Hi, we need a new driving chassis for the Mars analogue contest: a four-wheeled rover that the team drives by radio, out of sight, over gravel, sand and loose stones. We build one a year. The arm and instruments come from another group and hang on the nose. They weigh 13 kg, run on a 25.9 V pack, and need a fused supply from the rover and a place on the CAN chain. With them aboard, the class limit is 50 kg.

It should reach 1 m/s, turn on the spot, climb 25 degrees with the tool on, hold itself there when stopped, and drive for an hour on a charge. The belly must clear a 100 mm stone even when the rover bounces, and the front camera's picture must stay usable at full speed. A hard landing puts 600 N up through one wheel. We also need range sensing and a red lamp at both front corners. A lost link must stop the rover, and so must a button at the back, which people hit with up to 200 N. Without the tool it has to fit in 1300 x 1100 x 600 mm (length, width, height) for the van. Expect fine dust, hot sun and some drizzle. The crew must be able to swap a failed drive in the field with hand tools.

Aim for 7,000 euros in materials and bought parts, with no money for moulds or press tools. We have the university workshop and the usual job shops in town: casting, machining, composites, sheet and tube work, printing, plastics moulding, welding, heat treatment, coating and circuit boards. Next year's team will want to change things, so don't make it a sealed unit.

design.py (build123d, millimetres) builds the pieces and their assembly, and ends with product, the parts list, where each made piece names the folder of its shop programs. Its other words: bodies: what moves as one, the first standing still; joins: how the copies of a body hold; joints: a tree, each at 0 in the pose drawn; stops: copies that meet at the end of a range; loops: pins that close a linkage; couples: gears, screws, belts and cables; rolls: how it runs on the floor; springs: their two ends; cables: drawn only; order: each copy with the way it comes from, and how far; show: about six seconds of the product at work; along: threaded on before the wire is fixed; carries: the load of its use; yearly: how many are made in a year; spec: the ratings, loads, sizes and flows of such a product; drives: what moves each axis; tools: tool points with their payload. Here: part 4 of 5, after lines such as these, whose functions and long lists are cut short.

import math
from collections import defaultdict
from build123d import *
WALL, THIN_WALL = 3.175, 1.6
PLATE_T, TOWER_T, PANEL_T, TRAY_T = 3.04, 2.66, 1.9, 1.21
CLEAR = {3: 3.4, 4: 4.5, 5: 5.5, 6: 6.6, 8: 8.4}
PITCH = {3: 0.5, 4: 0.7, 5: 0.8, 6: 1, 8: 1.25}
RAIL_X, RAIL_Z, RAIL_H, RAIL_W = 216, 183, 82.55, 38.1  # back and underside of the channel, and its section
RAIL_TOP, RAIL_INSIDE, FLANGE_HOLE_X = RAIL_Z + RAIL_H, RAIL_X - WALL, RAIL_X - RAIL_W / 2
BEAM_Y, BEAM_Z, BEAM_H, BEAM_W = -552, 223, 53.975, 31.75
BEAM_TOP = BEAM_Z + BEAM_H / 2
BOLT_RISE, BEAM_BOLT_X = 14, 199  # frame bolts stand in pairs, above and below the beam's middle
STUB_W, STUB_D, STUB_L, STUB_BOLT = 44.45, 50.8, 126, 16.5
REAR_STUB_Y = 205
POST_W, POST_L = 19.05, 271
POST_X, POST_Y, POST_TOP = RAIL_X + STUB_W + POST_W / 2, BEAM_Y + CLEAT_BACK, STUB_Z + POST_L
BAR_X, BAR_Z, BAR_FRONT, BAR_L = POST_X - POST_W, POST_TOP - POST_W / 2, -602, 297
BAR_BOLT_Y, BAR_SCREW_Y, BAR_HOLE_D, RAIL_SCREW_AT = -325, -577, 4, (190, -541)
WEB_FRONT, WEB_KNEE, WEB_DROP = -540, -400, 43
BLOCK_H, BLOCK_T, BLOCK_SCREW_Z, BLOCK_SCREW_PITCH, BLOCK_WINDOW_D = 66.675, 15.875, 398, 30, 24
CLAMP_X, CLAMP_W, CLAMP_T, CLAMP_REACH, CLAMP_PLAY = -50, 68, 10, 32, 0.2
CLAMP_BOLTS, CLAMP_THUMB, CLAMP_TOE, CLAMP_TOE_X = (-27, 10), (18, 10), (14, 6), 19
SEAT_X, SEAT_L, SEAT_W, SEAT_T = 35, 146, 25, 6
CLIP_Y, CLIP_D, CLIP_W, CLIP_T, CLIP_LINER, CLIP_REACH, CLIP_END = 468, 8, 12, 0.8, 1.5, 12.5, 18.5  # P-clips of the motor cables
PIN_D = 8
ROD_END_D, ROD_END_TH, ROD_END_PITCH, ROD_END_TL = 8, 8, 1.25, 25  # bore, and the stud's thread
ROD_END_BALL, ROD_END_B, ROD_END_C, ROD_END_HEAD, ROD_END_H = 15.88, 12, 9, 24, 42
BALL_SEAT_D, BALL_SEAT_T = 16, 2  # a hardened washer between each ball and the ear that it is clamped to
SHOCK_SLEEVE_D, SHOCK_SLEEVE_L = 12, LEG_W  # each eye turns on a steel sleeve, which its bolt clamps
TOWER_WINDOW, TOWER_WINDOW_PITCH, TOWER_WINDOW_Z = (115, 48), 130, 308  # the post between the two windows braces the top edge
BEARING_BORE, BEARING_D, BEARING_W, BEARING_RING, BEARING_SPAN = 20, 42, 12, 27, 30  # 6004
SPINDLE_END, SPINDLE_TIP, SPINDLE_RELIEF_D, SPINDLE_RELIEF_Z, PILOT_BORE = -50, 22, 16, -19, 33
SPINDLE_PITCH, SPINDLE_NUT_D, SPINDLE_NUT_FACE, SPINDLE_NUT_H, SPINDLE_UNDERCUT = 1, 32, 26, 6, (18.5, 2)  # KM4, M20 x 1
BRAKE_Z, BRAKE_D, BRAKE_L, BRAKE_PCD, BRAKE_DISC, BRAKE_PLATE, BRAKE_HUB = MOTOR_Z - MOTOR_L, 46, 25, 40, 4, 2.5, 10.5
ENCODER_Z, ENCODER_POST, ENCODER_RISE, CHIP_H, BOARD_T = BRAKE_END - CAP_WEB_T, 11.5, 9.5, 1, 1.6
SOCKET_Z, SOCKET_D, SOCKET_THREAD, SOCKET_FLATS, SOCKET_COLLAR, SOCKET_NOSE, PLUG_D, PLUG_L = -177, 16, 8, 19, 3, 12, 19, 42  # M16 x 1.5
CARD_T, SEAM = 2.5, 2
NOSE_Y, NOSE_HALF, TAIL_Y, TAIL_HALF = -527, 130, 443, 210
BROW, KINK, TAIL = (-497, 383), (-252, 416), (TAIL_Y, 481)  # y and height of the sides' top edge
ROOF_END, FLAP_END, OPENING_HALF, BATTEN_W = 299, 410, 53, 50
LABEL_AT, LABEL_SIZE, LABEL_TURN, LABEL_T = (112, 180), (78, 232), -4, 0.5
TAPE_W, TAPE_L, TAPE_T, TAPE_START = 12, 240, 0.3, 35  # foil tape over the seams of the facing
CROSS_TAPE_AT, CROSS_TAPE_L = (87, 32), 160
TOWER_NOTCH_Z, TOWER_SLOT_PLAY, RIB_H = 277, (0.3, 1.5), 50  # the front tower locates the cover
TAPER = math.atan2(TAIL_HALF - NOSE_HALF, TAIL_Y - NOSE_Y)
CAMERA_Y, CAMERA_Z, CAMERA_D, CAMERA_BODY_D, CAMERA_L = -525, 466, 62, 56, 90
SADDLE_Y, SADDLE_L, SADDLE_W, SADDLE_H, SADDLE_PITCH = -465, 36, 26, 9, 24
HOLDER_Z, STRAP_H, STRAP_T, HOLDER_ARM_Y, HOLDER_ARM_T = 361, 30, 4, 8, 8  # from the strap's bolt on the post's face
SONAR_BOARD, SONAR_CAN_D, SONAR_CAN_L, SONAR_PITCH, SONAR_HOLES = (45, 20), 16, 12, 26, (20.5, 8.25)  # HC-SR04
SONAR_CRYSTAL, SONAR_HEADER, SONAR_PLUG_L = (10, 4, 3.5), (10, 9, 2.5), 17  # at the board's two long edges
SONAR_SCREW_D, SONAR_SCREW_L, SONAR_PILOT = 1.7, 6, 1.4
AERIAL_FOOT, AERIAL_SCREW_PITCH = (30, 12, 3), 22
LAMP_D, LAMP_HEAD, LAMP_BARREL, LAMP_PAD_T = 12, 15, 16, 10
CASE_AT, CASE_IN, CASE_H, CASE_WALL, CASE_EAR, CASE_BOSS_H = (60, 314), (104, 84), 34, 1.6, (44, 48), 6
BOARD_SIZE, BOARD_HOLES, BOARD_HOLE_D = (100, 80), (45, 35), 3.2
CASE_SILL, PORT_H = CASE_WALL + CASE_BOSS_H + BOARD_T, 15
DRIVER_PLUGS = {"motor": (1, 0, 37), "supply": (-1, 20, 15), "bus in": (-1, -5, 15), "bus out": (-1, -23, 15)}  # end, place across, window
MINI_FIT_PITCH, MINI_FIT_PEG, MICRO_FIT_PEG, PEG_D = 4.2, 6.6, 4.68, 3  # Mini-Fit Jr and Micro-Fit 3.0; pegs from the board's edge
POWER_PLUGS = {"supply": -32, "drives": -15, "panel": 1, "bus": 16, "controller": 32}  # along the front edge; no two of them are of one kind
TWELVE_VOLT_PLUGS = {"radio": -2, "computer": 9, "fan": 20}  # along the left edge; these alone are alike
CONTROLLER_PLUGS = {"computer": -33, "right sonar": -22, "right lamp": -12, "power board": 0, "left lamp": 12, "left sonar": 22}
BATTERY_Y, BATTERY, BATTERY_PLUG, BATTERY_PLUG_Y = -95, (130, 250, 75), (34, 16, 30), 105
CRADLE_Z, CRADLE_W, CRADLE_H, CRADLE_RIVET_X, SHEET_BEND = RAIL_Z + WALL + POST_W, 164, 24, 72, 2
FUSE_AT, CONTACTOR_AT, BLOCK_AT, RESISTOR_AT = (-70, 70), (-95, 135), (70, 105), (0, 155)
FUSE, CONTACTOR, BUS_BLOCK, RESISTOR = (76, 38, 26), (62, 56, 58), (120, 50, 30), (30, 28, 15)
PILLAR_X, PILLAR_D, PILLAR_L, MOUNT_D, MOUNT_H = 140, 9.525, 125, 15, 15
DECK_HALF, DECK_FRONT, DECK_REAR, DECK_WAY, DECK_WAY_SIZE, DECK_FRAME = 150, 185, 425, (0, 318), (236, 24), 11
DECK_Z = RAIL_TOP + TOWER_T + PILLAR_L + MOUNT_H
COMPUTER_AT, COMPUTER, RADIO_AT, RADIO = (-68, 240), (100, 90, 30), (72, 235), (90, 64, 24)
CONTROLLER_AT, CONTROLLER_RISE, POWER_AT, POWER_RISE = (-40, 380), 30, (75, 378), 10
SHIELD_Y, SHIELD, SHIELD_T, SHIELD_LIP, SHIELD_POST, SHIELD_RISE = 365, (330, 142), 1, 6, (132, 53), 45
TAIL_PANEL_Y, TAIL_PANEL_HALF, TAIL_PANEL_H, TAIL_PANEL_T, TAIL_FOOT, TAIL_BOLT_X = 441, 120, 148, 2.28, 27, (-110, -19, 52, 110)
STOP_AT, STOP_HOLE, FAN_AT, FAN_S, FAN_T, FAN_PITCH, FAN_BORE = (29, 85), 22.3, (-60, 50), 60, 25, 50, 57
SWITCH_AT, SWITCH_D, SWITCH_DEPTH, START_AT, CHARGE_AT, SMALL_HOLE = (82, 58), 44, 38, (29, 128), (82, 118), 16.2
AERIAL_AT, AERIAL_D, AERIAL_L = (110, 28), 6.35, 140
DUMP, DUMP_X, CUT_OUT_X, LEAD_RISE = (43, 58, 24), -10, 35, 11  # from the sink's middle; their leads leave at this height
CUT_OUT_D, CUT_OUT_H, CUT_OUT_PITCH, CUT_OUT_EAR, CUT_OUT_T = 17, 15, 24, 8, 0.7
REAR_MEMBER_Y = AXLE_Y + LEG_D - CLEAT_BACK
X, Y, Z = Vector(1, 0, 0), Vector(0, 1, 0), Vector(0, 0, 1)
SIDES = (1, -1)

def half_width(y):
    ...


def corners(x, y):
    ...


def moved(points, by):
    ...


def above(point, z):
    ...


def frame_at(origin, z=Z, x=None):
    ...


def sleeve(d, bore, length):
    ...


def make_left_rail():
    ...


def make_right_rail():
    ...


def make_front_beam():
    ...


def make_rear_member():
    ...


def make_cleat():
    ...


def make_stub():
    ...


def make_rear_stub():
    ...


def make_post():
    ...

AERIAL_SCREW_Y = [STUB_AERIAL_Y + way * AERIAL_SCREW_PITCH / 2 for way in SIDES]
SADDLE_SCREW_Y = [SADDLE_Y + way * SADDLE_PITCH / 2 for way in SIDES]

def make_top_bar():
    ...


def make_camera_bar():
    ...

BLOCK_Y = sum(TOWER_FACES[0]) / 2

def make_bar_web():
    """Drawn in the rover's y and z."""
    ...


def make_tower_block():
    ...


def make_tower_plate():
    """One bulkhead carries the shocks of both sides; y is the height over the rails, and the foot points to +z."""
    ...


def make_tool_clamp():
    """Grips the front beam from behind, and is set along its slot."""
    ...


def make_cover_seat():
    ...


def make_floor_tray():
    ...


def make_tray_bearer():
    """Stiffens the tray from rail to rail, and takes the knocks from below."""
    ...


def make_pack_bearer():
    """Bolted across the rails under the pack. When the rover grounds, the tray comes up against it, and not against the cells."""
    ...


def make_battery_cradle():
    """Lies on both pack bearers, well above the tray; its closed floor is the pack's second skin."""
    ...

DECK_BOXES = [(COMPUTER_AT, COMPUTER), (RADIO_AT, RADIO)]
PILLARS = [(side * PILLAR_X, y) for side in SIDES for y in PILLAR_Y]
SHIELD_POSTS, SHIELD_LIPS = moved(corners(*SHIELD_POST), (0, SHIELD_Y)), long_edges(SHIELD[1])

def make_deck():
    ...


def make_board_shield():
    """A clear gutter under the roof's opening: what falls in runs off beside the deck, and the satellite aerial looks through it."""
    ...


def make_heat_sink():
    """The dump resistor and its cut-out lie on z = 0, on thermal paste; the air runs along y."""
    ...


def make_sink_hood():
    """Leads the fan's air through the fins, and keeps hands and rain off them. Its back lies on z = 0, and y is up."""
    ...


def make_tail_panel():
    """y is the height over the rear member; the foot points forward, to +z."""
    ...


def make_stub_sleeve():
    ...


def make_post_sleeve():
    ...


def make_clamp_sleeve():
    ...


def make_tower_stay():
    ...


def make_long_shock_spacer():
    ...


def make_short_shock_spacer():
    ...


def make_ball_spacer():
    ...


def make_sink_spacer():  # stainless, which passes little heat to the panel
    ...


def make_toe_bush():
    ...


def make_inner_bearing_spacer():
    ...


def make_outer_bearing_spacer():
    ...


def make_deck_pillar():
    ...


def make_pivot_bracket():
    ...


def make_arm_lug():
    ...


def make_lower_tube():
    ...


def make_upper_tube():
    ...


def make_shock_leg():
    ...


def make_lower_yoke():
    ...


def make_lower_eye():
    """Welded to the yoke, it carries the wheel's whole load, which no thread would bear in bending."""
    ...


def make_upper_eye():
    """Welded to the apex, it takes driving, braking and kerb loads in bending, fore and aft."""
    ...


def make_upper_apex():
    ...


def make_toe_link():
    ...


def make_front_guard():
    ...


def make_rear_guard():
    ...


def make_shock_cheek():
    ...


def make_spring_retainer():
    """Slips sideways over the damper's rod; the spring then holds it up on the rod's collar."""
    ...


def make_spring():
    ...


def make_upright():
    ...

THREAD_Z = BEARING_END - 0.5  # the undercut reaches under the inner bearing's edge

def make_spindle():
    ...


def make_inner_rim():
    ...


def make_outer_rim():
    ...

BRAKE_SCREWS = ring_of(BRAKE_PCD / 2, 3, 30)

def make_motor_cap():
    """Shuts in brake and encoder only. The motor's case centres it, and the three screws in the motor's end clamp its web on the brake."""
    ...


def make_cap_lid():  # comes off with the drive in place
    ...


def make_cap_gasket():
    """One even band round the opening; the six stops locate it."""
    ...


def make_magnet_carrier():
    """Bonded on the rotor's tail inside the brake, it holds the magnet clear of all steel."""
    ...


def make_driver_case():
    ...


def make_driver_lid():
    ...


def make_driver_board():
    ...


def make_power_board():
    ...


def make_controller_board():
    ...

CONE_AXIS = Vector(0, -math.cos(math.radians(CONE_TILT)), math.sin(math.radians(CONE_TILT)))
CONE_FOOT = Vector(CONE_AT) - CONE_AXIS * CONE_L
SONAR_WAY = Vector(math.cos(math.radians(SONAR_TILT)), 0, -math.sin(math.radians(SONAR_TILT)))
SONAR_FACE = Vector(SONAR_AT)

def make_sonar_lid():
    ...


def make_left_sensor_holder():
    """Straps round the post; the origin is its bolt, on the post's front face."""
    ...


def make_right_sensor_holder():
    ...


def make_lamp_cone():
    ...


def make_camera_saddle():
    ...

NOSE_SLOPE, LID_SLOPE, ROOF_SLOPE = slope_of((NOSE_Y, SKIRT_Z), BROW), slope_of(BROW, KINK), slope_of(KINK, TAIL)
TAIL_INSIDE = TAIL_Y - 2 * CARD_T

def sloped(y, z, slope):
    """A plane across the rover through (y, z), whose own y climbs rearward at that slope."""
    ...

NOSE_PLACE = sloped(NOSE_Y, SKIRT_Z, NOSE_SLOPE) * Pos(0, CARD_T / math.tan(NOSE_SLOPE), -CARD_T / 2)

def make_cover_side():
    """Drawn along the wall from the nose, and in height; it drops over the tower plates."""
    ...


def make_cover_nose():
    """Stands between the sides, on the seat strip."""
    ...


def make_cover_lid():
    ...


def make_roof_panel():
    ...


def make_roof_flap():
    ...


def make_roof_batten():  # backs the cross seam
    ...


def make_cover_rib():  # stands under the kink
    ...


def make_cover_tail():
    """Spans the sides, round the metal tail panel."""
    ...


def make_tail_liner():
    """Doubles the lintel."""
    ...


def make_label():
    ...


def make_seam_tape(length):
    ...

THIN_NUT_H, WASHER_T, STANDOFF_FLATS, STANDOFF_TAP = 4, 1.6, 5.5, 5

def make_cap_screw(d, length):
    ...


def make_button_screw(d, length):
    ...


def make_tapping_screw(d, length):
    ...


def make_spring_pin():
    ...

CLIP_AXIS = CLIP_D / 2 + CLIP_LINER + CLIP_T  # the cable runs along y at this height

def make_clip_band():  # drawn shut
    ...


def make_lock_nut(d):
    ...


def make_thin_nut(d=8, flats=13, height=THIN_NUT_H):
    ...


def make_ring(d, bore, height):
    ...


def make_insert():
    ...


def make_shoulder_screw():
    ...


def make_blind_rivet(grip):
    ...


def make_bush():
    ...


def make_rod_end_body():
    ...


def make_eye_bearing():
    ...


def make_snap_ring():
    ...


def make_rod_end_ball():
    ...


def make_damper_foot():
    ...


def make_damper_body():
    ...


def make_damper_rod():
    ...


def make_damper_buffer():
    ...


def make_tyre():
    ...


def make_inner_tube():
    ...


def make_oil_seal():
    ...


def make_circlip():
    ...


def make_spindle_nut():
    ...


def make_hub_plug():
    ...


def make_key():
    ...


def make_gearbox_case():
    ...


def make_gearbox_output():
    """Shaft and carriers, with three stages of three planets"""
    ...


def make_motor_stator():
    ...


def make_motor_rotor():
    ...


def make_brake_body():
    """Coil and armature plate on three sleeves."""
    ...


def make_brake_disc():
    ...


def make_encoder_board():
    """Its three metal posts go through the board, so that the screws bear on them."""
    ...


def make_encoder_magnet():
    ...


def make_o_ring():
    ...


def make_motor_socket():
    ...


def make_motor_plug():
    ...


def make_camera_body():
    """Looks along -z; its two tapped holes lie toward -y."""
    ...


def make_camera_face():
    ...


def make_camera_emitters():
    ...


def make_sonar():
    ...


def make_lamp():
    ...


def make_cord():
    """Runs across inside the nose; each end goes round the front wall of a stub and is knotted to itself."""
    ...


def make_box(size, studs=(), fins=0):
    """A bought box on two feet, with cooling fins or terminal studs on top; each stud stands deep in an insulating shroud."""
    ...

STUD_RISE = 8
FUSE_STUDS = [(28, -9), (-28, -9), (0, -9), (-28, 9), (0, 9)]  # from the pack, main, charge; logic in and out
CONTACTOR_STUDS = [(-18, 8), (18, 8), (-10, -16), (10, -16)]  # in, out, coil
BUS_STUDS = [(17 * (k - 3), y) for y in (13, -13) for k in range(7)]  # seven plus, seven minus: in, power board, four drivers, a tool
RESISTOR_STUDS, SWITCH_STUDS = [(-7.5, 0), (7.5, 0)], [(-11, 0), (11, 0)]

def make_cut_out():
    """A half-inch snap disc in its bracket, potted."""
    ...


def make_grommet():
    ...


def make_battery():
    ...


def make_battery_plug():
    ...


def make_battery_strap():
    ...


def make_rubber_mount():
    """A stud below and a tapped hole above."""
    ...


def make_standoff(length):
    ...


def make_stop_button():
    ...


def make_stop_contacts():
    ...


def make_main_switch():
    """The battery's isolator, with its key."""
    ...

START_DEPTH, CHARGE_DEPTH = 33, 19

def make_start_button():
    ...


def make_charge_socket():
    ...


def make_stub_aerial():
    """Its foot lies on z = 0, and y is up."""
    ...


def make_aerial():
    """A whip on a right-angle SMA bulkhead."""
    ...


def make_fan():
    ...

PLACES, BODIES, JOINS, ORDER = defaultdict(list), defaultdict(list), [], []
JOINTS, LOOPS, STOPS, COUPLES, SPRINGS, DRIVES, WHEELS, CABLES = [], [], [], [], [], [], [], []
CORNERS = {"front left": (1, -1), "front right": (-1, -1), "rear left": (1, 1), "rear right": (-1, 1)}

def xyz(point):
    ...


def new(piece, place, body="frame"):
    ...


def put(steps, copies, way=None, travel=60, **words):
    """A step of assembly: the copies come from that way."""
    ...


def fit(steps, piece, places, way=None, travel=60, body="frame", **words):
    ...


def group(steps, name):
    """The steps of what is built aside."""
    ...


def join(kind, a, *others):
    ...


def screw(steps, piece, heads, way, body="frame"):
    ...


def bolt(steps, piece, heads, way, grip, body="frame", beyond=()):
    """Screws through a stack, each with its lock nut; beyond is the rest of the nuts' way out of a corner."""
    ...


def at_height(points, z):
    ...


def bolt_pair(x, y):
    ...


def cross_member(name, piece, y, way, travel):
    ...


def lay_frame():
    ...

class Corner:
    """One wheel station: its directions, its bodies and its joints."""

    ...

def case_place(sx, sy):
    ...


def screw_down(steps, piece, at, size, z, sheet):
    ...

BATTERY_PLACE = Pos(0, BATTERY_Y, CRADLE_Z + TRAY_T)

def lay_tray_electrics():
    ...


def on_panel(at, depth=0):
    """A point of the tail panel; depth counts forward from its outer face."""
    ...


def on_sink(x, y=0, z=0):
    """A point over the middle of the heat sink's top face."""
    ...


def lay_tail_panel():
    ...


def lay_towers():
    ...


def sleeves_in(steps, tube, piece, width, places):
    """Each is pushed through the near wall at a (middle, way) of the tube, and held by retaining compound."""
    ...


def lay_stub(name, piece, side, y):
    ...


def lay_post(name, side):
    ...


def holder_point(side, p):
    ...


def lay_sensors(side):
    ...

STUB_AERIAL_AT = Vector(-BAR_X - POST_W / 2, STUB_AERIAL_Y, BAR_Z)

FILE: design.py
def lay_nose():
    cross_member("front beam", "Front beam", BEAM_Y, -Y, 60)
    clamp = frame_at((CLAMP_X, BEAM_Y + BEAM_W, BEAM_Z), -Y, X)
    fit(ORDER, "Clamp sleeve", [frame_at((CLAMP_X + x, BEAM_Y + WALL, BEAM_Z - BOLT_RISE), Y) for x in CLAMP_BOLTS], path=[xyz(Y * 30), xyz(Z * 90)])
    fit(ORDER, "Tool clamp", clamp, path=[xyz(Y * (CLAMP_REACH + 2)), xyz(Z * 90)])
    for piece, x in zip(("Large washer", "Washer"), CLAMP_BOLTS):
        seat = Vector(CLAMP_X + x, BEAM_Y, BEAM_Z - BOLT_RISE)
        fit(ORDER, piece, frame_at(seat, -Y), -Y, 10)
        screw(ORDER, "Button screw M6x40", [seat - Y * WASHER_T], -Y)
    for side, name in zip(SIDES, ("left", "right")):
        out, y, x = X * side, REAR_STUB_Y + STUB_BOLT, side * BAR_X
        lay_stub(f"rear {name} stub", "Rear stub", side, y)
        screw(ORDER, "Tapping screw 2.9x6.5", [(side * (RAIL_X + STUB_W / 2), REAR_STUB_Y, BEAM_Z)], -Y)
        bolt(ORDER, "Screw M6x60", bolt_pair(side * (RAIL_X + STUB_W), y), out, STUB_W + WALL, beyond=[-out * 40, -Y * 30, Z * 90])
        lay_stub(f"front {name} stub", "Stub", side, POST_Y)
        lay_post(f"{name} post", side)
        bolt(ORDER, "Screw M6x80", bolt_pair(side * (POST_X + POST_W / 2), POST_Y), out, POST_W + STUB_W + 2 * WALL, beyond=[-out * 40, Y * 20])
        steps = group(ORDER, "camera bar" if side > 0 else "top bar")
        bar = fit(steps, "Camera bar" if side > 0 else "Top bar", frame_at((x, BAR_FRONT, BAR_Z), Y, X))
        sleeves_in(steps, bar, "Post sleeve", POST_W, [((x, y, BAR_Z), -out) for y in (POST_Y, BAR_BOLT_Y)] + [((x, y, BAR_Z), Z) for y in SADDLE_SCREW_Y if side > 0])
        if side > 0:
            fit(steps, "Camera saddle", Pos(x, SADDLE_Y, POST_TOP), Z, 10)
            put(steps, [new(piece, frame_at((x, CAMERA_Y, CAMERA_Z), Y, -X)) for piece in ("Camera", "Camera face", "Camera emitters")], Z, 10)
            screw(steps, "Screw M5x35", [(x, y, POST_TOP - POST_W) for y in SADDLE_SCREW_Y], -Z)
        else:
            fit(steps, "Stub aerial", frame_at(STUB_AERIAL_AT, out, -Y), out, 10)
            screw(steps, "Tapping screw 2.9x6.5", [(STUB_AERIAL_AT.X - AERIAL_FOOT[2], y, BAR_Z) for y in AERIAL_SCREW_Y], out)
            screw(steps, "Tapping screw 2.9x6.5", [(x, BAR_SCREW_Y, POST_TOP)], Z)
        web = side * (BAR_X - POST_W / 2 - PLATE_T)
        fit(steps, "Bar web", frame_at((web + side * PLATE_T / 2, 0, 0), X, Y), -out, 30)
        bolt(steps, "Button screw M5x30", [(web, BAR_BOLT_Y, BAR_Z)], -out, PLATE_T + POST_W)
        put(ORDER, "@camera bar" if side > 0 else "@top bar", Z, 50)
        bolt(ORDER, "Screw M5x50", [(web, POST_Y, BAR_Z)], -out, PLATE_T + 2 * POST_W)
        screw(ORDER, "Button screw M5x16", [(web, BLOCK_Y + way * BLOCK_SCREW_PITCH / 2, BLOCK_SCREW_Z) for way in SIDES], -out)
        lay_sensors(side)


def lay_deck():
    fit(ORDER, "Rubber mount", [Pos(p) for p in at_height(PILLARS, DECK_Z - MOUNT_H)], Z, 12)
    steps, top = group(ORDER, "deck"), DECK_Z + PANEL_T
    fit(steps, "Deck", Pos(0, 0, DECK_Z + PANEL_T / 2))
    for piece, (at, size) in zip(("Computer", "Radio"), DECK_BOXES):
        screw_down(steps, piece, at, size, top, PANEL_T)
    for piece, at, rise in (("Power board", POWER_AT, POWER_RISE), ("Controller board", CONTROLLER_AT, CONTROLLER_RISE)):
        feet = moved(corners(*BOARD_HOLES), at)
        fit(steps, f"Standoff M3x{rise}", [Pos(p) for p in at_height(feet, top)], Z, 10)
        screw(steps, "Screw M3x6", at_height(feet, DECK_Z), -Z)
        fit(steps, piece, Pos(*at, top + rise), Z, 30)
        screw(steps, "Screw M3x6", at_height(feet, top + rise + BOARD_T), Z)
    fit(steps, f"Standoff M3x{SHIELD_RISE}", [Pos(p) for p in at_height(SHIELD_POSTS, top)], Z, 10)
    screw(steps, "Screw M3x6", at_height(SHIELD_POSTS, DECK_Z), -Z)
    put(ORDER, "@deck", Z, 30)
    screw(ORDER, "Screw M4x6", at_height(PILLARS, top), Z)
    fit(ORDER, "Board shield", Pos(0, SHIELD_Y, top + SHIELD_RISE), Z, 20)  # once the harness is plugged in
    screw(ORDER, "Screw M3x5", at_height(SHIELD_POSTS, top + SHIELD_RISE + SHIELD_T), Z)

def lay_cover():
    seat = fit(ORDER, "Cover seat", Pos(SEAT_X, BEAM_Y + BEAM_W - SEAT_W / 2, BEAM_TOP + SEAT_T / 2), Z, 20)
    join("glue", seat, "Front beam-1")
    steps, roof, half = group(ORDER, "cover"), sloped(*KINK, ROOF_SLOPE), CARD_T / 2
    seam = (ROOF_END - KINK[0]) / math.cos(ROOF_SLOPE)
    nose = fit(steps, "Cover nose", NOSE_PLACE)
    walls = []
    for side in SIDES:
        along = Vector(side * math.sin(TAPER), math.cos(TAPER), 0)
        walls.append(fit(steps, "Cover side", frame_at((side * NOSE_HALF, NOSE_Y, 0), along.cross(Z), along) * Pos(0, 0, -side * half), X * side, 20))
    liner = fit(steps, "Tail liner", frame_at((0, TAIL_INSIDE + half, 0), -Y, X), Y, 20)
    tail = fit(steps, "Cover tail", frame_at((0, TAIL_Y - half, 0), -Y, X), Y, 20)
    rib = fit(steps, "Cover rib", roof * Pos(0, SEAM / 2 + half, -RIB_H) * Rot(X=90), Z, RIB_H + 10)
    batten = fit(steps, "Roof batten", roof * Pos(0, seam - BATTEN_W / 2, -half), Z, 20)
    lid = fit(steps, "Cover lid", sloped(*BROW, LID_SLOPE) * Pos(0, 0, half), Z, 20)
    join("glue", liner, tail)
    join("glue", lid, fit(steps, "Seam tape", sloped(*BROW, LID_SLOPE) * Pos(0, math.dist(BROW, KINK) / 2, CARD_T + TAPE_T / 2), Z, 10))
    for wall, turn, side, lengths in zip(walls, (0, 180), SIDES, (1, 2)):
        panel = fit(steps, "Roof panel", roof * Pos(0, SEAM / 2, half) * Rot(Y=turn), Z, 20)
        flap = fit(steps, "Roof flap", roof * Pos(0, seam, half) * Rot(Y=turn), Z, 20)
        join("glue", wall, nose, tail, rib, lid, panel, flap)
        join("glue", batten, panel, flap)
        join("glue", rib, panel)
        middle = roof * Pos(side * half_width(KINK[0]) / 2, TAPE_START, CARD_T + TAPE_T / 2) * Rot(Z=-side * math.degrees(TAPER) / 2)
        for k in range(lengths):
            join("glue", panel, fit(steps, "Seam tape", middle * Pos(0, (k + 0.5) * TAPE_L), Z, 10))
    for piece, (x, y), thickness, turn in (("Label", LABEL_AT, LABEL_T, LABEL_TURN), ("Cross tape", CROSS_TAPE_AT, TAPE_T, 90)):
        place = roof * Pos(x, (y - KINK[0]) / math.cos(ROOF_SLOPE), CARD_T + thickness / 2) * Rot(Z=turn)
        join("glue", fit(steps, piece, place, Z, 10), "Roof panel-1")
    put(ORDER, "@cover", Z, 230)
    cord = fit(ORDER, "Cord", Location(), in_place="tied")
    join("tie", cord, "Stub-1", "Stub-2")


STATIONS = [Corner(name) for name in CORNERS]
lay_frame()
for station in STATIONS:
    station.lay_lower_arm()
    station.lay_toe_link()
lay_tray_electrics()
lay_tail_panel()
lay_towers()
for station in STATIONS:
    station.lay_shock()
    station.lay_drive()
    station.lay_upper_arm()
lay_nose()
lay_deck()
for station in STATIONS:
    station.lay_wheel()
lay_cover()


# ======== Cables

def course(points, radius):
    """Points and directions along straight runs that are joined by bends of that radius."""
    points = [Vector(p) for p in points]
    ways = [(b - a).normalized() for a, b in zip(points, points[1:])]
    marks = [(points[0], ways[0])]
    for corner, a, b in zip(points[1:], ways, ways[1:]):
        back = radius * math.tan(math.radians(a.get_angle(b)) / 2)
        marks += [(corner - a * back, a), (corner + b * back, b)] if back > 0.5 else []
    return [["frame", xyz(p), xyz(way)] for p, way in marks + [(points[-1], ways[-1])]]


def cable(d, colour, *points, start=()):
    CABLES.append({"d": d, "finish": colour + " rubber", "through": [*start, *course(points, 3.5 * d)]})


def studs(at, size, places):
    return at_height(moved(places, at), RAIL_Z + size[2] + STUD_RISE)


def driver_plug(corner, name, rise):
    end, across, _ = DRIVER_PLUGS[name]
    return (case_place(*CORNERS[corner]) * Pos(end * BOARD_SIZE[0] / 2, across, CASE_SILL + rise)).position


def deck_plug(at, rise, x):
    return Vector(at[0] + x, at[1] - BOARD_SIZE[1] / 2, DECK_Z + PANEL_T + rise + BOARD_T + 3)


def up_to(plug, z):
    """From under the deck, through its slot, into a plug."""
    return [(plug.X, DECK_WAY[1], z), (plug.X, DECK_WAY[1], plug.Z), plug]


UNDER_Z, OVER_Z = RAIL_Z + 8, CRADLE_Z + 13  # the looms run under the rear member, and over the pack bearers
LANE_X, LANE_Y, CROSS_Y, RISER_Y = 115, 48, -242, 172
LOOM_Z, LOOM_X, LOOM_Y = 372, 150, -480  # under the deck; and the sensors' way down between the rails


def lay_power():
    pack = (BATTERY_PLACE * Pos(0, BATTERY_PLUG_Y, BATTERY[2] + BATTERY_PLUG[2])).position
    fuse, relay = studs(FUSE_AT, FUSE, FUSE_STUDS), studs(CONTACTOR_AT, CONTACTOR, CONTACTOR_STUDS)
    bus, resistor = studs(BLOCK_AT, BUS_BLOCK, BUS_STUDS), studs(RESISTOR_AT, RESISTOR, RESISTOR_STUDS)
    plus, minus = bus[:7], bus[7:]
    plug = {name: deck_plug(POWER_AT, POWER_RISE, x) for name, x in POWER_PLUGS.items()}
    for d, colour, a, b in ((7, "red", pack - X * 8, fuse[0]), (7, "black", pack + X * 8, minus[0]), (7, "red", relay[1], plus[0]),
                            (3, "red", relay[0], fuse[3]), (2, "red", resistor[1], plus[1])):
        top = max(a.Z, b.Z) + 4 * d
        cable(d, colour, a, above(a, top), above(b, top), b)
    isolator = [on_panel(p, TAIL_PANEL_T + SWITCH_DEPTH + STUD_RISE) for p in moved(SWITCH_STUDS, SWITCH_AT)]
    for stud, end, y in zip((relay[0], fuse[1]), isolator, (RISER_Y + 80, RISER_Y + 50)):  # through the rear tower's windows
        cable(7, "red", stud, above(stud, end.Z), (end.X, y, end.Z), end)
    for corner, k in (("rear right", 2), ("front right", 3), ("rear left", 4), ("front left", 5)):
        (sx, sy), socket = CORNERS[corner], driver_plug(corner, "supply", 2.6)
        x, y, z = socket
        if sy > 0:
            route = [(x, y - 26, 262), (x, y - 26, z)]
        else:
            route = [(plus[k].X, LANE_Y + 15, 255), (sx * LANE_X, LANE_Y - 5, 255), (sx * LANE_X, -LANE_Y, OVER_Z), (sx * LANE_X, CROSS_Y, OVER_Z), (x, CROSS_Y, z)]
        for colour, stud, aside in (("red", plus[k], 2.5), ("black", minus[k], -2.5)):  # the front drivers are turned round, and their poles with them
            cable(4, colour, stud, above(stud, route[0][2]), *[Vector(p) + (sy * aside, aside, 0) for p in route], socket + X * sy * aside)

    def pin(name, column, pitch, row):
        return plug[name] + (column * pitch, 0, row * pitch)

    drives = [pin("drives", column, MINI_FIT_PITCH, row) for row in (0, 1) for column in (-1, 0, 1)]
    for k, (d, colour, stud, to) in enumerate(((3, "red", fuse[4], plug["supply"] + X * 2.5), (3, "black", minus[1], plug["supply"] - X * 2.5),
                                               (2.6, "black", minus[1], drives[1]), (2.6, "red", plus[1], drives[2]),
                                               (2, "black", relay[3], drives[3]), (2, "yellow", relay[2], drives[4]), (2, "red", resistor[0], drives[5]))):
        z = TOWER_WINDOW_Z + 4 * (k - 3)
        cable(d, colour, stud, above(stud, z), (to.X, RISER_Y + 60, z), *up_to(to, z))
    dump = [on_sink(DUMP_X + side * 1.5, -DUMP[1] / 2, LEAD_RISE) for side in SIDES]  # through its grommet, and over the rear tower
    z = dump[0].Z
    cable(2.6, "red", dump[0], (dump[0].X, DECK_REAR - 45, z), (drives[0].X, DECK_WAY[1] + 20, z), *up_to(drives[0], z))
    cable(2.6, "red", dump[1], (dump[1].X, RISER_Y + 80, z), above(plus[1], z), plus[1])
    contacts = [on_panel(p, 47) for p in moved(corners(5, 12), STOP_AT)] + [on_panel(p, START_DEPTH) for p in moved([(-3, 0), (3, 0)], START_AT)]
    cut_out = [on_sink(CUT_OUT_X + side, -CUT_OUT_D / 2, LEAD_RISE) for side in SIDES]  # in series with the stop's first contact
    cable(1.6, "yellow", cut_out[0], (cut_out[0].X, contacts[0].Y - 16, z), contacts[0] - Y * 16, contacts[0])
    for k, (end, to) in enumerate(zip([cut_out[1], *contacts[1:]], [pin("panel", column, 3, row) for row in (0, 1) for column in (-1, 0, 1)])):
        z, ahead = LOOM_Z - 2 * k - (10 if k else 4), end - Y * (16 if k else 105)
        cable(1.6, "yellow", end, ahead, above(ahead, z), *up_to(to, z))
    for colour, stud, aside in (("red", fuse[2], -2), ("black", minus[6], 2)):
        end, z = on_panel((CHARGE_AT[0] + aside, CHARGE_AT[1]), CHARGE_DEPTH), TOWER_WINDOW_Z + 16
        cable(2.4, colour, stud, above(stud, z), (end.X, RISER_Y + 70, z), (end.X, end.Y - 30, z), end - Y * 30, end)

    edge = {name: Vector(POWER_AT[0] + BOARD_SIZE[0] / 2, POWER_AT[1] + y, plug["supply"].Z) for name, y in TWELVE_VOLT_PLUGS.items()}
    for colour, aside in (("red", 1), ("black", -1)):
        fan, out = on_panel((FAN_AT[0] + aside, FAN_AT[1]), TAIL_PANEL_T + FAN_T - 0.5), edge["fan"] + (DECK_HALF + 8 - edge["fan"].X, aside, 0)
        cable(1.6, colour, fan, fan - Y * 12, above(fan - Y * 12, DECK_Z - 14), (0, out.Y + 8, DECK_Z - 14), (LOOM_X - 20, out.Y + 8, DECK_Z - 14),
              above(out, DECK_Z - 14), out, edge["fan"] + Y * aside)
    for name, (at, size), x, rise, reach in zip(("computer", "radio"), DECK_BOXES, (38, 20), (12, 0), (24, 17)):
        start, end = edge[name], Vector(at[0] + x, at[1] + size[1] / 2, edge[name].Z + rise)
        cable(4, "black", start, start + X * reach, (start.X + reach, end.Y + 16, end.Z), end + Y * 16, end)
    controller = deck_plug(CONTROLLER_AT, CONTROLLER_RISE, CONTROLLER_PLUGS["power board"])
    cable(4, "black", plug["controller"], plug["controller"] - Y * 28, controller - Y * 28, controller)
    first, z = driver_plug("rear right", "bus in", 2.5), RAIL_Z + CASE_H + 25
    cable(4, "grey", first, first - Y * 20, above(first - Y * 20, z), (plug["bus"].X, DECK_WAY[1], z), *up_to(plug["bus"], z + 40))


def lay_motor_cables():
    """Each is plugged at both ends, and lies in a clip on the rail."""
    for c in STATIONS:
        socket, plug = driver_plug(c.name, "motor", 5), (c.socket * Pos(0, 0, SOCKET_COLLAR + PLUG_L)).position
        clip = Vector(c.sx * FLANGE_HOLE_X, c.sy * CLIP_Y, RAIL_TOP + CLIP_AXIS)
        apex = Vector(plug.X - c.sx * 6, (plug.Y + clip.Y) / 2, clip.Z + 34)  # the slack for the wheel's travel
        loop = [[c.body("upright"), xyz(plug - Z * 10), xyz(Z)], [c.body("upright"), xyz(plug + Z * 3), xyz(Z)], ["frame", xyz(apex), xyz(c.d - c.out / 4)]]
        x, y = clip.X - c.sx * 38, clip.Y
        if c.sy > 0:  # under the rear member
            route = [(x, y, UNDER_Z), (socket.X, y, UNDER_Z), (socket.X, REAR_MEMBER_Y - 8, UNDER_Z), socket + Y * 12]
        else:
            route = [(x, y, socket.Z), (socket.X, y, socket.Z)]
        cable(CLIP_D, "black", clip + c.out * 10, (x, y, clip.Z), *route, socket, start=loop)


def lay_signals():
    plug = {name: deck_plug(CONTROLLER_AT, CONTROLLER_RISE, x) for name, x in CONTROLLER_PLUGS.items()}
    way_in, way_out = [{corner: driver_plug(corner, name, 2.5) for corner in CORNERS} for name in ("bus in", "bus out")]
    for a, b, way in ((way_out["rear right"], way_in["rear left"], -Y), (way_out["front left"], way_in["front right"], Y)):
        cable(4, "grey", a, a + way * 15, b + way * 15, b)
    a, b = way_out["rear left"], way_in["front left"]
    cable(4, "grey", a, a - Y * 22, (LOOM_X - 6, a.Y - 22, OVER_Z), (LOOM_X - 6, b.Y + 22, OVER_Z), b + Y * 22, b)

    def behind_stub(side, x, y):
        """Down the back of the post, and flat over the rail."""
        return [(side * POST_X, y - 18, HOLDER_Z - 25), (side * (RAIL_X + 25), y, RAIL_TOP + 35), (side * (RAIL_X + 12), y, RAIL_TOP + 2.5), (side * x, y, RAIL_TOP + 2.5)]

    def along_rail(x, y, z):
        return [(x, y, OVER_Z), (x, DECK_WAY[1], OVER_Z), (x, DECK_WAY[1], z)]

    header = Vector(-SONAR_WAY.X, 0, SONAR_WAY.Z)
    for side, name in zip(SIDES, ("left", "right")):
        pins = SONAR_FACE + Y * (SONAR_CAN_L + BOARD_T + SONAR_HEADER[2] / 2) + header * (SONAR_BOARD[1] / 2 + SONAR_HEADER[1] - 3)
        way_back = [holder_point(side, p) for p in (pins, pins + header * 7, pins + header * 7 + Y * 36)]
        lamp = holder_point(side, CONE_FOOT + CONE_AXIS * (2 - LAMP_BARREL))
        cable(2.4, "black", *way_back, *behind_stub(side, LOOM_X + 8, LOOM_Y),
              *along_rail(side * (LOOM_X + 8), LOOM_Y, LOOM_Z + 16), *up_to(plug[name + " sonar"], LOOM_Z + 16))
        cable(3, "black", lamp, lamp - CONE_AXIS * 14, *behind_stub(side, LOOM_X + 3, LOOM_Y - 3.5),
              *along_rail(side * (LOOM_X + 3), LOOM_Y - 3.5, LOOM_Z + 12), *up_to(plug[name + " lamp"], LOOM_Z + 12))
    z, rear, radio = DECK_Z + PANEL_T + 16, COMPUTER_AT[1] + COMPUTER[1] / 2, RADIO_AT[1] + RADIO[1] / 2
    camera = Vector(BAR_X, CAMERA_Y + CAMERA_L, CAMERA_Z)
    cable(5, "grey", camera, camera + Y * 24, (RAIL_X + 8, BLOCK_Y, POST_TOP + 5), (LOOM_X + 14, BLOCK_Y, HOLDER_Z),  # down between the tower plates
          *along_rail(LOOM_X + 14, BLOCK_Y, LOOM_Z - 6), *up_to(Vector(COMPUTER_AT[0] - 32, rear, z), LOOM_Z - 6))
    cable(4, "grey", plug["computer"], plug["computer"] - Y * 14, (plug["computer"].X, rear + 14, z), (plug["computer"].X, rear, z))
    cable(5, "grey", (COMPUTER_AT[0] + COMPUTER[0] / 2, RADIO_AT[1] + 18, z), (RADIO_AT[0] - RADIO[0] / 2, RADIO_AT[1] + 18, z))
    end = on_panel(AERIAL_AT, 10)
    cable(3, "black", end, end - Y * 30, above(end - Y * 30, LOOM_Z + 4), *up_to(Vector(RADIO_AT[0] - 40, radio, z - 6), LOOM_Z + 4))
    end, low = STUB_AERIAL_AT + (-4, 0, -5), POST_TOP - WEB_DROP - 5
    cable(3, "black", end, above(end, low), (-RAIL_X - 4, end.Y, low), (-RAIL_X - 4, BLOCK_Y, low), (-LOOM_X - 14, BLOCK_Y, HOLDER_Z),
          *along_rail(-LOOM_X - 14, BLOCK_Y, LOOM_Z + 8), *up_to(Vector(RADIO_AT[0] + 32, radio, z - 6), LOOM_Z + 8))


lay_power()
lay_motor_cables()
lay_signals()


# ======== The rover

def copies(piece, shape):
    return [place * shape for place in PLACES[piece]]


if __name__ == "__main__":
    assembly = Compound(children=[
        *copies("Floor tray", make_floor_tray()),  # Floor tray
        *copies("Tray bearer", make_tray_bearer()),  # Tray bearer
        *copies("Left rail", make_left_rail()),  # Left rail
        *copies("Right rail", make_right_rail()),  # Right rail
        *copies("Front beam", make_front_beam()),  # Front beam
        *copies("Rear member", make_rear_member()),  # Rear member
        *copies("Cleat", make_cleat()),  # Cleat
        *copies("Stub", make_stub()),  # Stub
        *copies("Rear stub", make_rear_stub()),  # Rear stub
        *copies("Stub sleeve", make_stub_sleeve()),  # Stub sleeve
        *copies("Post", make_post()),  # Post
        *copies("Post sleeve", make_post_sleeve()),  # Post sleeve
        *copies("Top bar", make_top_bar()),  # Top bar
        *copies("Camera bar", make_camera_bar()),  # Camera bar
        *copies("Bar web", make_bar_web()),  # Bar web
        *copies("Tower plate", make_tower_plate()),  # Tower plate
        *copies("Tower block", make_tower_block()),  # Tower block
        *copies("Tower stay", make_tower_stay()),  # Tower stay
        *copies("Tool clamp", make_tool_clamp()),  # Tool clamp
        *copies("Clamp sleeve", make_clamp_sleeve()),  # Clamp sleeve
        *copies("Pivot bracket", make_pivot_bracket()),  # Pivot bracket
        *copies("Spring pin", make_spring_pin()),  # Spring pin
        *copies("Lower yoke", make_lower_yoke()),  # Lower yoke
        *copies("Lower eye", make_lower_eye()),  # Lower eye
        *copies("Eye bearing", make_eye_bearing()),  # Eye bearing
        *copies("Eye bearing ball", make_rod_end_ball()),  # Eye bearing ball
        *copies("Snap ring", make_snap_ring()),  # Snap ring
        *copies("Shock leg", make_shock_leg()),  # Shock leg
        *copies("Lower tube", make_lower_tube()),  # Lower tube
        *copies("Upper apex", make_upper_apex()),  # Upper apex
        *copies("Upper eye", make_upper_eye()),  # Upper eye
        *copies("Upper tube", make_upper_tube()),  # Upper tube
        *copies("Arm lug", make_arm_lug()),  # Arm lug
        *copies("Shock cheek", make_shock_cheek()),  # Shock cheek
        *copies("Front guard", make_front_guard()),  # Front guard
        *copies("Rear guard", make_rear_guard()),  # Rear guard
        *copies("Toe link", make_toe_link()),  # Toe link
        *copies("Toe bush", make_toe_bush()),  # Toe bush
        *copies("Ball spacer", make_ball_spacer()),  # Ball spacer
        *copies("Ball seat", make_ring(BALL_SEAT_D, CLEAR[8], BALL_SEAT_T)),  # Ball seat
        *copies("Bush", make_bush()),  # Bush
        *copies("Rod end", make_rod_end_body()),  # Rod end
        *copies("Rod end ball", make_rod_end_ball()),  # Rod end ball
        *copies("Damper foot", make_damper_foot()),  # Damper foot
        *copies("Damper body", make_damper_body()),  # Damper body
        *copies("Damper rod", make_damper_rod()),  # Damper rod
        *copies("Damper buffer", make_damper_buffer()),  # Damper buffer
        *copies("Damper sleeve", sleeve(SHOCK_SLEEVE_D, PIN_D + 0.06, SHOCK_SLEEVE_L)),  # Damper sleeve
        *copies("Spring", make_spring()),  # Spring
        *copies("Spring retainer", make_spring_retainer()),  # Spring retainer
        *copies("Long shock spacer", make_long_shock_spacer()),  # Long shock spacer
        *copies("Short shock spacer", make_short_shock_spacer()),  # Short shock spacer
        *copies("Upright", make_upright()),  # Upright
        *copies("Spindle", make_spindle()),  # Spindle
        *copies("Bearing outer ring", make_ring(BEARING_D, BEARING_RING + 0.1, BEARING_W)),  # Bearing outer ring
        *copies("Bearing inner ring", make_ring(BEARING_RING, BEARING_BORE, BEARING_W)),  # Bearing inner ring
        *copies("Inner bearing spacer", make_inner_bearing_spacer()),  # Inner bearing spacer
        *copies("Outer bearing spacer", make_outer_bearing_spacer()),  # Outer bearing spacer
        *copies("Circlip", make_circlip()),  # Circlip
        *copies("Oil seal", make_oil_seal()),  # Oil seal
        *copies("Spindle nut", make_spindle_nut()),  # Spindle nut
        *copies("Key", make_key()),  # Key
        *copies("Gearbox case", make_gearbox_case()),  # Gearbox case
        *copies("Gearbox output", make_gearbox_output()),  # Gearbox output
        *copies("Motor stator", make_motor_stator()),  # Motor stator
        *copies("Motor rotor", make_motor_rotor()),  # Motor rotor
        *copies("Brake body", make_brake_body()),  # Brake body
        *copies("Brake disc", make_brake_disc()),  # Brake disc
        *copies("Encoder", make_encoder_board()),  # Encoder
        *copies("Magnet carrier", make_magnet_carrier()),  # Magnet carrier
        *copies("Encoder magnet", make_encoder_magnet()),  # Encoder magnet
        *copies("O-ring", make_o_ring()),  # O-ring
        *copies("Motor cap", make_motor_cap()),  # Motor cap
        *copies("Cap gasket", make_cap_gasket()),  # Cap gasket
        *copies("Cap lid", make_cap_lid()),  # Cap lid
        *copies("Motor socket", make_motor_socket()),  # Motor socket
        *copies("Motor plug", make_motor_plug()),  # Motor plug
        *copies("Clip band", make_clip_band()),  # Clip band
        *copies("Clip liner", make_ring(CLIP_D + 2 * CLIP_LINER, CLIP_D, CLIP_W)),  # Clip liner
        *copies("Inner rim", make_inner_rim()),  # Inner rim
        *copies("Outer rim", make_outer_rim()),  # Outer rim
        *copies("Tyre", make_tyre()),  # Tyre
        *copies("Inner tube", make_inner_tube()),  # Inner tube
        *copies("Hub plug", make_hub_plug()),  # Hub plug
        *copies("Pack bearer", make_pack_bearer()),  # Pack bearer
        *copies("Battery cradle", make_battery_cradle()),  # Battery cradle
        *copies("Battery", make_battery()),  # Battery
        *copies("Battery plug", make_battery_plug()),  # Battery plug
        *copies("Battery strap", make_battery_strap()),  # Battery strap
        *copies("Fuse block", make_box(FUSE, FUSE_STUDS)),  # Fuse block
        *copies("Contactor", make_box(CONTACTOR, CONTACTOR_STUDS)),  # Contactor
        *copies("Bus block", make_box(BUS_BLOCK, BUS_STUDS)),  # Bus block
        *copies("Precharge resistor", make_box(RESISTOR, RESISTOR_STUDS)),  # Precharge resistor
        *copies("Dump resistor", make_box(DUMP)),  # Dump resistor
        *copies("Thermal cut-out", make_cut_out()),  # Thermal cut-out
        *copies("Heat sink", make_heat_sink()),  # Heat sink
        *copies("Sink spacer", make_sink_spacer()),  # Sink spacer
        *copies("Sink hood", make_sink_hood()),  # Sink hood
        *copies("Grommet", make_grommet()),  # Grommet
        *copies("Driver case", make_driver_case()),  # Driver case
        *copies("Driver lid", make_driver_lid()),  # Driver lid
        *copies("Driver board", make_driver_board()),  # Driver board
        *copies("Deck pillar", make_deck_pillar()),  # Deck pillar
        *copies("Rubber mount", make_rubber_mount()),  # Rubber mount
        *copies("Deck", make_deck()),  # Deck
        *copies("Computer", make_box(COMPUTER, fins=11)),  # Computer
        *copies("Radio", make_box(RADIO)),  # Radio
        *copies("Power board", make_power_board()),  # Power board
        *copies("Controller board", make_controller_board()),  # Controller board
        *copies("Board shield", make_board_shield()),  # Board shield
        *copies("Tail panel", make_tail_panel()),  # Tail panel
        *copies("Stop button", make_stop_button()),  # Stop button
        *copies("Stop button nut", make_thin_nut(22, 27, 6)),  # Stop button nut
        *copies("Stop contacts", make_stop_contacts()),  # Stop contacts
        *copies("Main switch", make_main_switch()),  # Main switch
        *copies("Start button", make_start_button()),  # Start button
        *copies("Start button nut", make_thin_nut(16, 18, 3)),  # Start button nut
        *copies("Charge socket", make_charge_socket()),  # Charge socket
        *copies("Socket nut", make_thin_nut(SOCKET_D, SOCKET_FLATS, 3)),  # Socket nut
        *copies("Aerial", make_aerial()),  # Aerial
        *copies("Aerial nut", make_thin_nut(AERIAL_D, 8, 2)),  # Aerial nut
        *copies("Stub aerial", make_stub_aerial()),  # Stub aerial
        *copies("Fan", make_fan()),  # Fan
        *copies("Camera saddle", make_camera_saddle()),  # Camera saddle
        *copies("Camera", make_camera_body()),  # Camera
        *copies("Camera face", make_camera_face()),  # Camera face
        *copies("Camera emitters", make_camera_emitters()),  # Camera emitters
        *copies("Left sensor holder", make_left_sensor_holder()),  # Left sensor holder
        *copies("Right sensor holder", make_right_sensor_holder()),  # Right sensor holder
        *copies("Sonar", make_sonar()),  # Sonar
        *copies("Sonar lid", make_sonar_lid()),  # Sonar lid
        *copies("Lamp cone", make_lamp_cone()),  # Lamp cone
        *copies("Lamp", make_lamp()),  # Lamp
        *copies("Panel nut", make_thin_nut(LAMP_D, 15, 3)),  # Panel nut
        *copies("Cover seat", make_cover_seat()),  # Cover seat
        *copies("Cover side", make_cover_side()),  # Cover side
        *copies("Cover nose", make_cover_nose()),  # Cover nose
        *copies("Cover lid", make_cover_lid()),  # Cover lid
        *copies("Roof panel", make_roof_panel()),  # Roof panel
        *copies("Roof flap", make_roof_flap()),  # Roof flap
        *copies("Roof batten", make_roof_batten()),  # Roof batten
        *copies("Cover rib", make_cover_rib()),  # Cover rib
        *copies("Cover tail", make_cover_tail()),  # Cover tail
        *copies("Tail liner", make_tail_liner()),  # Tail liner
        *copies("Label", make_label()),  # Label
        *copies("Seam tape", make_seam_tape(TAPE_L)),  # Seam tape
        *copies("Cross tape", make_seam_tape(CROSS_TAPE_L)),  # Cross tape
        *copies("Cord", make_cord()),  # Cord
        *copies("Shoulder screw", make_shoulder_screw()),  # Shoulder screw
        *copies("Screw M3x5", make_cap_screw(3, 5)),  # Screw M3x5
        *copies("Screw M3x6", make_cap_screw(3, 6)),  # Screw M3x6
        *copies("Screw M3x45", make_cap_screw(3, 45)),  # Screw M3x45
        *copies("Screw M4x6", make_cap_screw(4, 6)),  # Screw M4x6
        *copies("Screw M4x8", make_cap_screw(4, 8)),  # Screw M4x8
        *copies("Screw M4x12", make_cap_screw(4, 12)),  # Screw M4x12
        *copies("Screw M4x20", make_cap_screw(4, 20)),  # Screw M4x20
        *copies("Screw M4x35", make_cap_screw(4, 35)),  # Screw M4x35
        *copies("Screw M4x45", make_cap_screw(4, 45)),  # Screw M4x45
        *copies("Screw M5x12", make_cap_screw(5, 12)),  # Screw M5x12
        *copies("Screw M5x16", make_cap_screw(5, 16)),  # Screw M5x16
        *copies("Screw M5x35", make_cap_screw(5, 35)),  # Screw M5x35
        *copies("Screw M5x40", make_cap_screw(5, 40)),  # Screw M5x40
        *copies("Screw M5x50", make_cap_screw(5, 50)),  # Screw M5x50
        *copies("Screw M6x16", make_cap_screw(6, 16)),  # Screw M6x16
        *copies("Screw M6x20", make_cap_screw(6, 20)),  # Screw M6x20
        *copies("Screw M6x60", make_cap_screw(6, 60)),  # Screw M6x60
        *copies("Screw M6x80", make_cap_screw(6, 80)),  # Screw M6x80
        *copies("Screw M8x16", make_cap_screw(8, 16)),  # Screw M8x16
        *copies("Screw M8x80", make_cap_screw(8, 80)),  # Screw M8x80
        *copies("Button screw M3x10", make_button_screw(3, 10)),  # Button screw M3x10
        *copies("Button screw M5x12", make_button_screw(5, 12)),  # Button screw M5x12
        *copies("Button screw M5x16", make_button_screw(5, 16)),  # Button screw M5x16
        *copies("Button screw M5x30", make_button_screw(5, 30)),  # Button screw M5x30
        *copies("Button screw M6x40", make_button_screw(6, 40)),  # Button screw M6x40
        *copies("Button screw M8x35", make_button_screw(8, 35)),  # Button screw M8x35
        *copies("Tapping screw 1.7x6", make_tapping_screw(SONAR_SCREW_D, SONAR_SCREW_L)),  # Tapping screw 1.7x6
        *copies("Tapping screw 2.9x6.5", make_tapping_screw(2.9, 6.5)),  # Tapping screw 2.9x6.5
        *copies("Lock nut M4", make_lock_nut(4)),  # Lock nut M4
        *copies("Lock nut M5", make_lock_nut(5)),  # Lock nut M5
        *copies("Lock nut M6", make_lock_nut(6)),  # Lock nut M6
        *copies("Lock nut M8", make_lock_nut(8)),  # Lock nut M8
        *copies("Jam nut M8", make_thin_nut()),  # Jam nut M8
        *copies("Washer", make_ring(12, 6.4, WASHER_T)),  # Washer

        *copies("Large washer", make_ring(18, 6.4, WASHER_T)),  # Large washer
        *copies("Insert M3", make_insert()),  # Insert M3
        *copies("Standoff M3x10", make_standoff(POWER_RISE)),  # Standoff M3x10
        *copies("Standoff M3x30", make_standoff(CONTROLLER_RISE)),  # Standoff M3x30
        *copies("Standoff M3x45", make_standoff(SHIELD_RISE)),  # Standoff M3x45
        *copies("Tray rivet", make_blind_rivet(TRAY_T + WALL)),  # Tray rivet
        *copies("Cradle rivet", make_blind_rivet(TRAY_T + THIN_WALL)),  # Cradle rivet
        *copies("Bearer rivet", make_blind_rivet(2 * TRAY_T)),  # Bearer rivet
        *copies("Bearer end rivet", make_blind_rivet(2 * TRAY_T + WALL)),  # Bearer end rivet
    ])


def made(material, finish, *names, **words):
    return {name: {"folder": name.lower().replace(" ", "_"), "material": material, "finish": finish, **words} for name in names}


def bought(what, material, finish, grams, *threads, **words):
    return {"bought": what, "material": material, "finish": finish, "grams": grams, **({"threads": list(threads)} if threads else {}), **words}


def thread(male, d, start, end, pitch=None):
    return {"male": male, "d": d, "pitch": pitch or PITCH[d], "from": xyz(start), "to": xyz(end)}


def tapped(d, at, along, depth):
    return thread(False, d, at, Vector(at) + along * depth)


def nut(what, d, pitch, height, grams, material="brass", finish="chrome"):
    return bought(what, material, finish, grams, thread(False, d, Z * 0, Z * height, pitch))


BAR_ALLOY, SHEET_ALLOY, SINK_ALLOY, STEEL = "aluminium 6061-T6", "aluminium 5052-H32", "aluminium 6063-T6", "structural steel S355"
GEAR_MOTOR = "brushless motor 24 V 150 W, 3500 rpm, 0.4 N m, with Hall sensors, thermistor, rear shaft 6 x 16, three M3 in its end, and planetary gearbox 52 mm, 50:1, for 30 N m continuous"
BRAKE, ENCODER = "spring-applied holding brake 24 V 7 W, 0.5 N m, 46 mm, for a 6 mm shaft with a flat", "magnetic encoder board 12 bit, 5 V, 46 mm, on three metal posts"
DAMPER, ROD_END = "oil damper 217 mm between eyes, with sleeves of 8 mm bore and bump stop", "heavy-duty rod end M8, male, right-hand, bore 8, heat-treated 42CrMo4, 26 kN"
TYRE, CAMERA = "pneumatic tyre 13 x 3.00-6, stud tread, with inner tube and bent valve, 330 x 82, 120 kg", "bullet network camera 12 V 5 W, IP66, with infrared ring"
STOP = "latching emergency stop button for a 22 mm hole, 40 mm mushroom head, with two break contacts 24 V 6 A"
EYE_BEARING, CLIP = "spherical plain bearing ISO 12240-1 K, 8 x 19 x 12, PTFE-lined, 19 kN", "cushioned cable clip for 8 mm and an M5 screw"
PACK = "lithium-ion battery pack 25.9 V 18 Ah, 100 A peak, with protection board, thermistor and keyed touch-safe plug"
HYBRID = "M16 hybrid {}, keyed, IP67, 3 contacts of 14 A and 12 of 3 A"
STANDARDS = {"Screw": "ISO4762", "Button screw": "ISO7380", "Tapping screw": "TAPPING", "Lock nut": "ISO10511", "Jam nut": "ISO4035"}

PIECES = {
    **made(BAR_ALLOY, "aluminium", "Left rail", "Right rail", "Front beam", "Rear member", "Cleat", "Stub", "Rear stub", "Stub sleeve", "Post", "Post sleeve",
           "Top bar", "Camera bar", "Tower block", "Tower stay", "Tool clamp", "Pivot bracket", "Long shock spacer", "Short shock spacer",
           "Clamp sleeve", "Deck pillar", "Spring retainer", "Outer bearing spacer", "Motor cap", "Magnet carrier", "Pack bearer"),
    **made(SINK_ALLOY, "aluminium", "Heat sink"),
    **made(SHEET_ALLOY, "aluminium", "Floor tray", "Bar web", "Tower plate", "Shock cheek", "Front guard", "Rear guard", "Battery cradle", "Deck", "Tail panel",
           "Tray bearer", "Cap lid", "Sink hood", "Sonar lid"),
    **made(SHEET_ALLOY, "dark grey paint", "Inner rim", "Outer rim"),
    **made(BAR_ALLOY, "black paint", "Upright", "Toe link"),
    **made(STEEL, "black paint", "Lower yoke", "Shock leg", "Lower tube", "Upper apex", "Upper tube", "Arm lug", "Lower eye"),
    **made("stainless steel 303", "stainless steel", "Inner bearing spacer", "Toe bush", "Sink spacer"),
    **made("alloy steel 42CrMo4", "zinc steel", "Ball spacer"),
    **made("alloy steel 42CrMo4", "zinc steel", "Spindle", threads=[thread(True, BEARING_BORE, Z * SPINDLE_END, Z * THREAD_Z, SPINDLE_PITCH)]),
    **made("spring steel", "black paint", "Spring"),
    **made("PETG", "black plastic", "Driver case", "Driver lid", "Left sensor holder", "Right sensor holder", "Camera saddle"),
    **made("PC", "clear", "Board shield"),
    **made("rubber EPDM", "black rubber", "Cap gasket"),
    **made("PETG", "#b4b4c0 plastic", "Lamp cone"),
    **made("FR4", "green plastic", "Driver board", "Power board", "Controller board"),
    **made("card", "chrome", "Cover side", "Cover nose", "Cover lid", "Roof panel", "Roof flap", "Cover tail"),  # faced with aluminium foil, not plated
    **made("card", "#4a3c28 card", "Roof batten", "Cover rib", "Tail liner"),
    **made("card", "#dcd6e4 card", "Label"),
    **made("foam", "#7a6420 plastic", "Cover seat"),
    **made(STEEL, "black paint", "Upper eye"),
    "Bush": bought("flanged plain bush 8 x 10 x 10, flange 15, plastic", "filled pa6 with solid lubricant", "dark grey plastic", 0.55),
    "Rod end": bought(ROD_END, "alloy steel 42CrMo4", "zinc steel", 21.7, thread(True, 8, -Z * ROD_END_H, Z * (ROD_END_TL - ROD_END_H))),
    "Rod end ball": bought(ROD_END, "bearing steel", "chrome", 10.3),
    "Eye bearing": bought(EYE_BEARING, "bearing steel", "bright steel", 7.5),
    "Eye bearing ball": bought(EYE_BEARING, "bearing steel", "chrome", 10.3),
    "Snap ring": bought("flat-wire snap ring SB 19 for a bore, 1.1 x 1, groove 19.6 x 1.1", "spring steel", "blackened steel", 0.5, flexible=True),
    "Ball seat": bought("hardened washer 8.4 x 16 x 2, 45 HRC, zinc flake", "steel", "zinc steel", 2.3),
    "Spring pin": bought("slotted spring pin ISO 8752 3 x 10, heavy duty, 6.32 kN", "spring steel", "blackened steel", 0.33, flexible=True),
    "Damper foot": bought(DAMPER, "aluminium", "black paint", 28),
    "Damper body": bought(DAMPER, "aluminium", "#77787c paint", 100),
    "Damper rod": bought(DAMPER, "steel", "chrome", 62),
    "Damper buffer": bought(DAMPER, "rubber", "black rubber", 2.4),
    "Damper sleeve": bought(DAMPER, "steel", "bright steel", 7.7),
    "Bearing outer ring": {"bought": "BEARING 6004"},
    "Bearing inner ring": {"bought": "BEARING 6004"},
    "Circlip": bought("bore circlip DIN 472 42 x 1.75, groove 44.5 x 1.85", "spring steel", "blackened steel", 5.4, flexible=True),
    "Oil seal": bought("rotary shaft seal 25 x 35 x 7, type A, nbr", "rubber", "black rubber", 8),
    "Spindle nut": nut("slotted shaft nut KM4, M20 x 1, 32 x 6", BEARING_BORE, SPINDLE_PITCH, SPINDLE_NUT_H, 19, "steel", "blackened steel"),
    "Key": bought("parallel key DIN6885 A 4 x 4 x 20, steel C45", "steel C45", "bright steel", 2.4),
    "Gearbox case": bought(GEAR_MOTOR, "steel", "blackened steel", 480),
    "Gearbox output": bought(GEAR_MOTOR, "steel", "bright steel", 330),
    "Motor stator": bought(GEAR_MOTOR, "steel", "black paint", 420, *[tapped(3, (*p, BRAKE_Z), Z, 7) for p in BRAKE_SCREWS]),
    "Motor rotor": bought(GEAR_MOTOR, "steel", "bright steel", 170),
    "Brake body": bought(BRAKE, "steel", "zinc steel", 177),
    "Brake disc": bought(BRAKE, "steel", "black paint", 13),
    "Encoder": bought(ENCODER, "FR4", "green plastic", 7),
    "Encoder magnet": bought("diametric disc magnet 6 x 2.5, neodymium N35H", "neodymium", "chrome", 0.5),
    "O-ring": {"bought": "ORING 58x2"},
    "Motor socket": bought(HYBRID.format("panel socket"), "brass", "chrome", 18, thread(True, SOCKET_D, Z * 0, -Z * SOCKET_THREAD, 1.5),
                           thread(True, SOCKET_D, Z * SOCKET_COLLAR, Z * SOCKET_NOSE, 0.75)),
    "Motor plug": bought(HYBRID.format("plug moulded on an 8 mm cable"), "tpu", "black plastic", 24,
                         thread(False, SOCKET_D, Z * (SOCKET_COLLAR + 0.5), Z * SOCKET_NOSE, 0.75)),
    "Clip band": bought(CLIP, "steel", "zinc steel", 4.9),
    "Clip liner": bought(CLIP, "rubber", "black rubber", 0.9),
    "Tyre": bought(TYRE, "rubber", "#4b4038 rubber", 1050),
    "Inner tube": bought(TYRE, "butyl rubber", "black rubber", 220, flexible=True),
    "Hub plug": bought("rubber sealing plug for a 16 mm hole, flat head 20", "rubber", "black rubber", 1.8),
    "Battery": bought(PACK, "lithium-ion cells", "blue plastic", 3000),
    "Battery plug": bought(PACK, "pa6", "yellow plastic", 20),
    "Battery strap": bought("hook-and-loop battery strap 25 x 500", "webbing", "black fabric", 14, flexible=True),
    "Fuse block": bought("three-way fuse block 32 V, 80 A, 10 A and 5 A, shrouded terminals", "pa6", "black plastic", 95),
    "Contactor": bought("DC contactor 100 A, coil 24 V 4 W, shrouded terminals", "pa6", "black plastic", 280),
    "Bus block": bought("fused distribution block 100 A with return bus, seven shrouded studs a pole, five blade fuses 20 A and one 10 A", "pa6", "dark grey plastic", 190),
    "Precharge resistor": bought("chassis resistor 33 ohm 25 W", "aluminium", "brass", 20),
    "Dump resistor": bought("thick-film resistor for a heat sink, 4.7 ohm, 600 W with its base at 85 C, potted, with leads", "ceramic and epoxy", "black plastic", 120),
    "Thermal cut-out": bought("bimetal disc thermostat, 120 C, opens when hot, 10 A, potted, with leads", "phenolic", "black plastic", 7),
    "Grommet": bought("push-in rubber grommet with a conical lip, for a 12 mm hole, 12 x 8, 2 mm panel", "rubber", "black rubber", 0.95, flexible=True),
    "Rubber mount": bought("rubber buffer mount 15 x 15 M4, stud 10 mm and tapped hole", "rubber, bonded to steel plates", "black rubber", 7.6,
                           thread(True, 4, Z * 0, -Z * 10), tapped(4, Z * MOUNT_H, -Z, 5)),
    "Computer": bought("fanless computer 12 V 15 W, two Ethernet ports, one with power for the camera", "aluminium", "black paint", 380),
    "Radio": bought("two-aerial 5 GHz data radio 12 V 6 W", "aluminium", "aluminium", 130),
    "Stop button": bought(STOP, "pa6", "red plastic", 28, thread(True, 22, -Z * 13, Z * 0, 1.5)),
    "Stop button nut": nut("fixing nut M22 x 1.5 for a panel button or switch", 22, 1.5, 6, 4, "pa6", "grey plastic"),
    "Stop contacts": bought(STOP, "pa6", "grey plastic", 28),  # they latch on the button by its own coupling, which is not drawn
    "Main switch": bought("battery isolator switch 32 V 100 A with removable key, M22 bush", "pa6", "black plastic", 105, thread(True, 22, Z * 0, Z * 14, 1.5)),
    "Start button": bought("panel push button 16 mm, momentary, flush, 3 A", "stainless steel 304", "stainless steel", 16, thread(True, 16, Z * 0, -Z * 15, 1)),
    "Start button nut": nut("panel nut M16 x 1, 18 across flats", 16, 1, 3, 2.4),
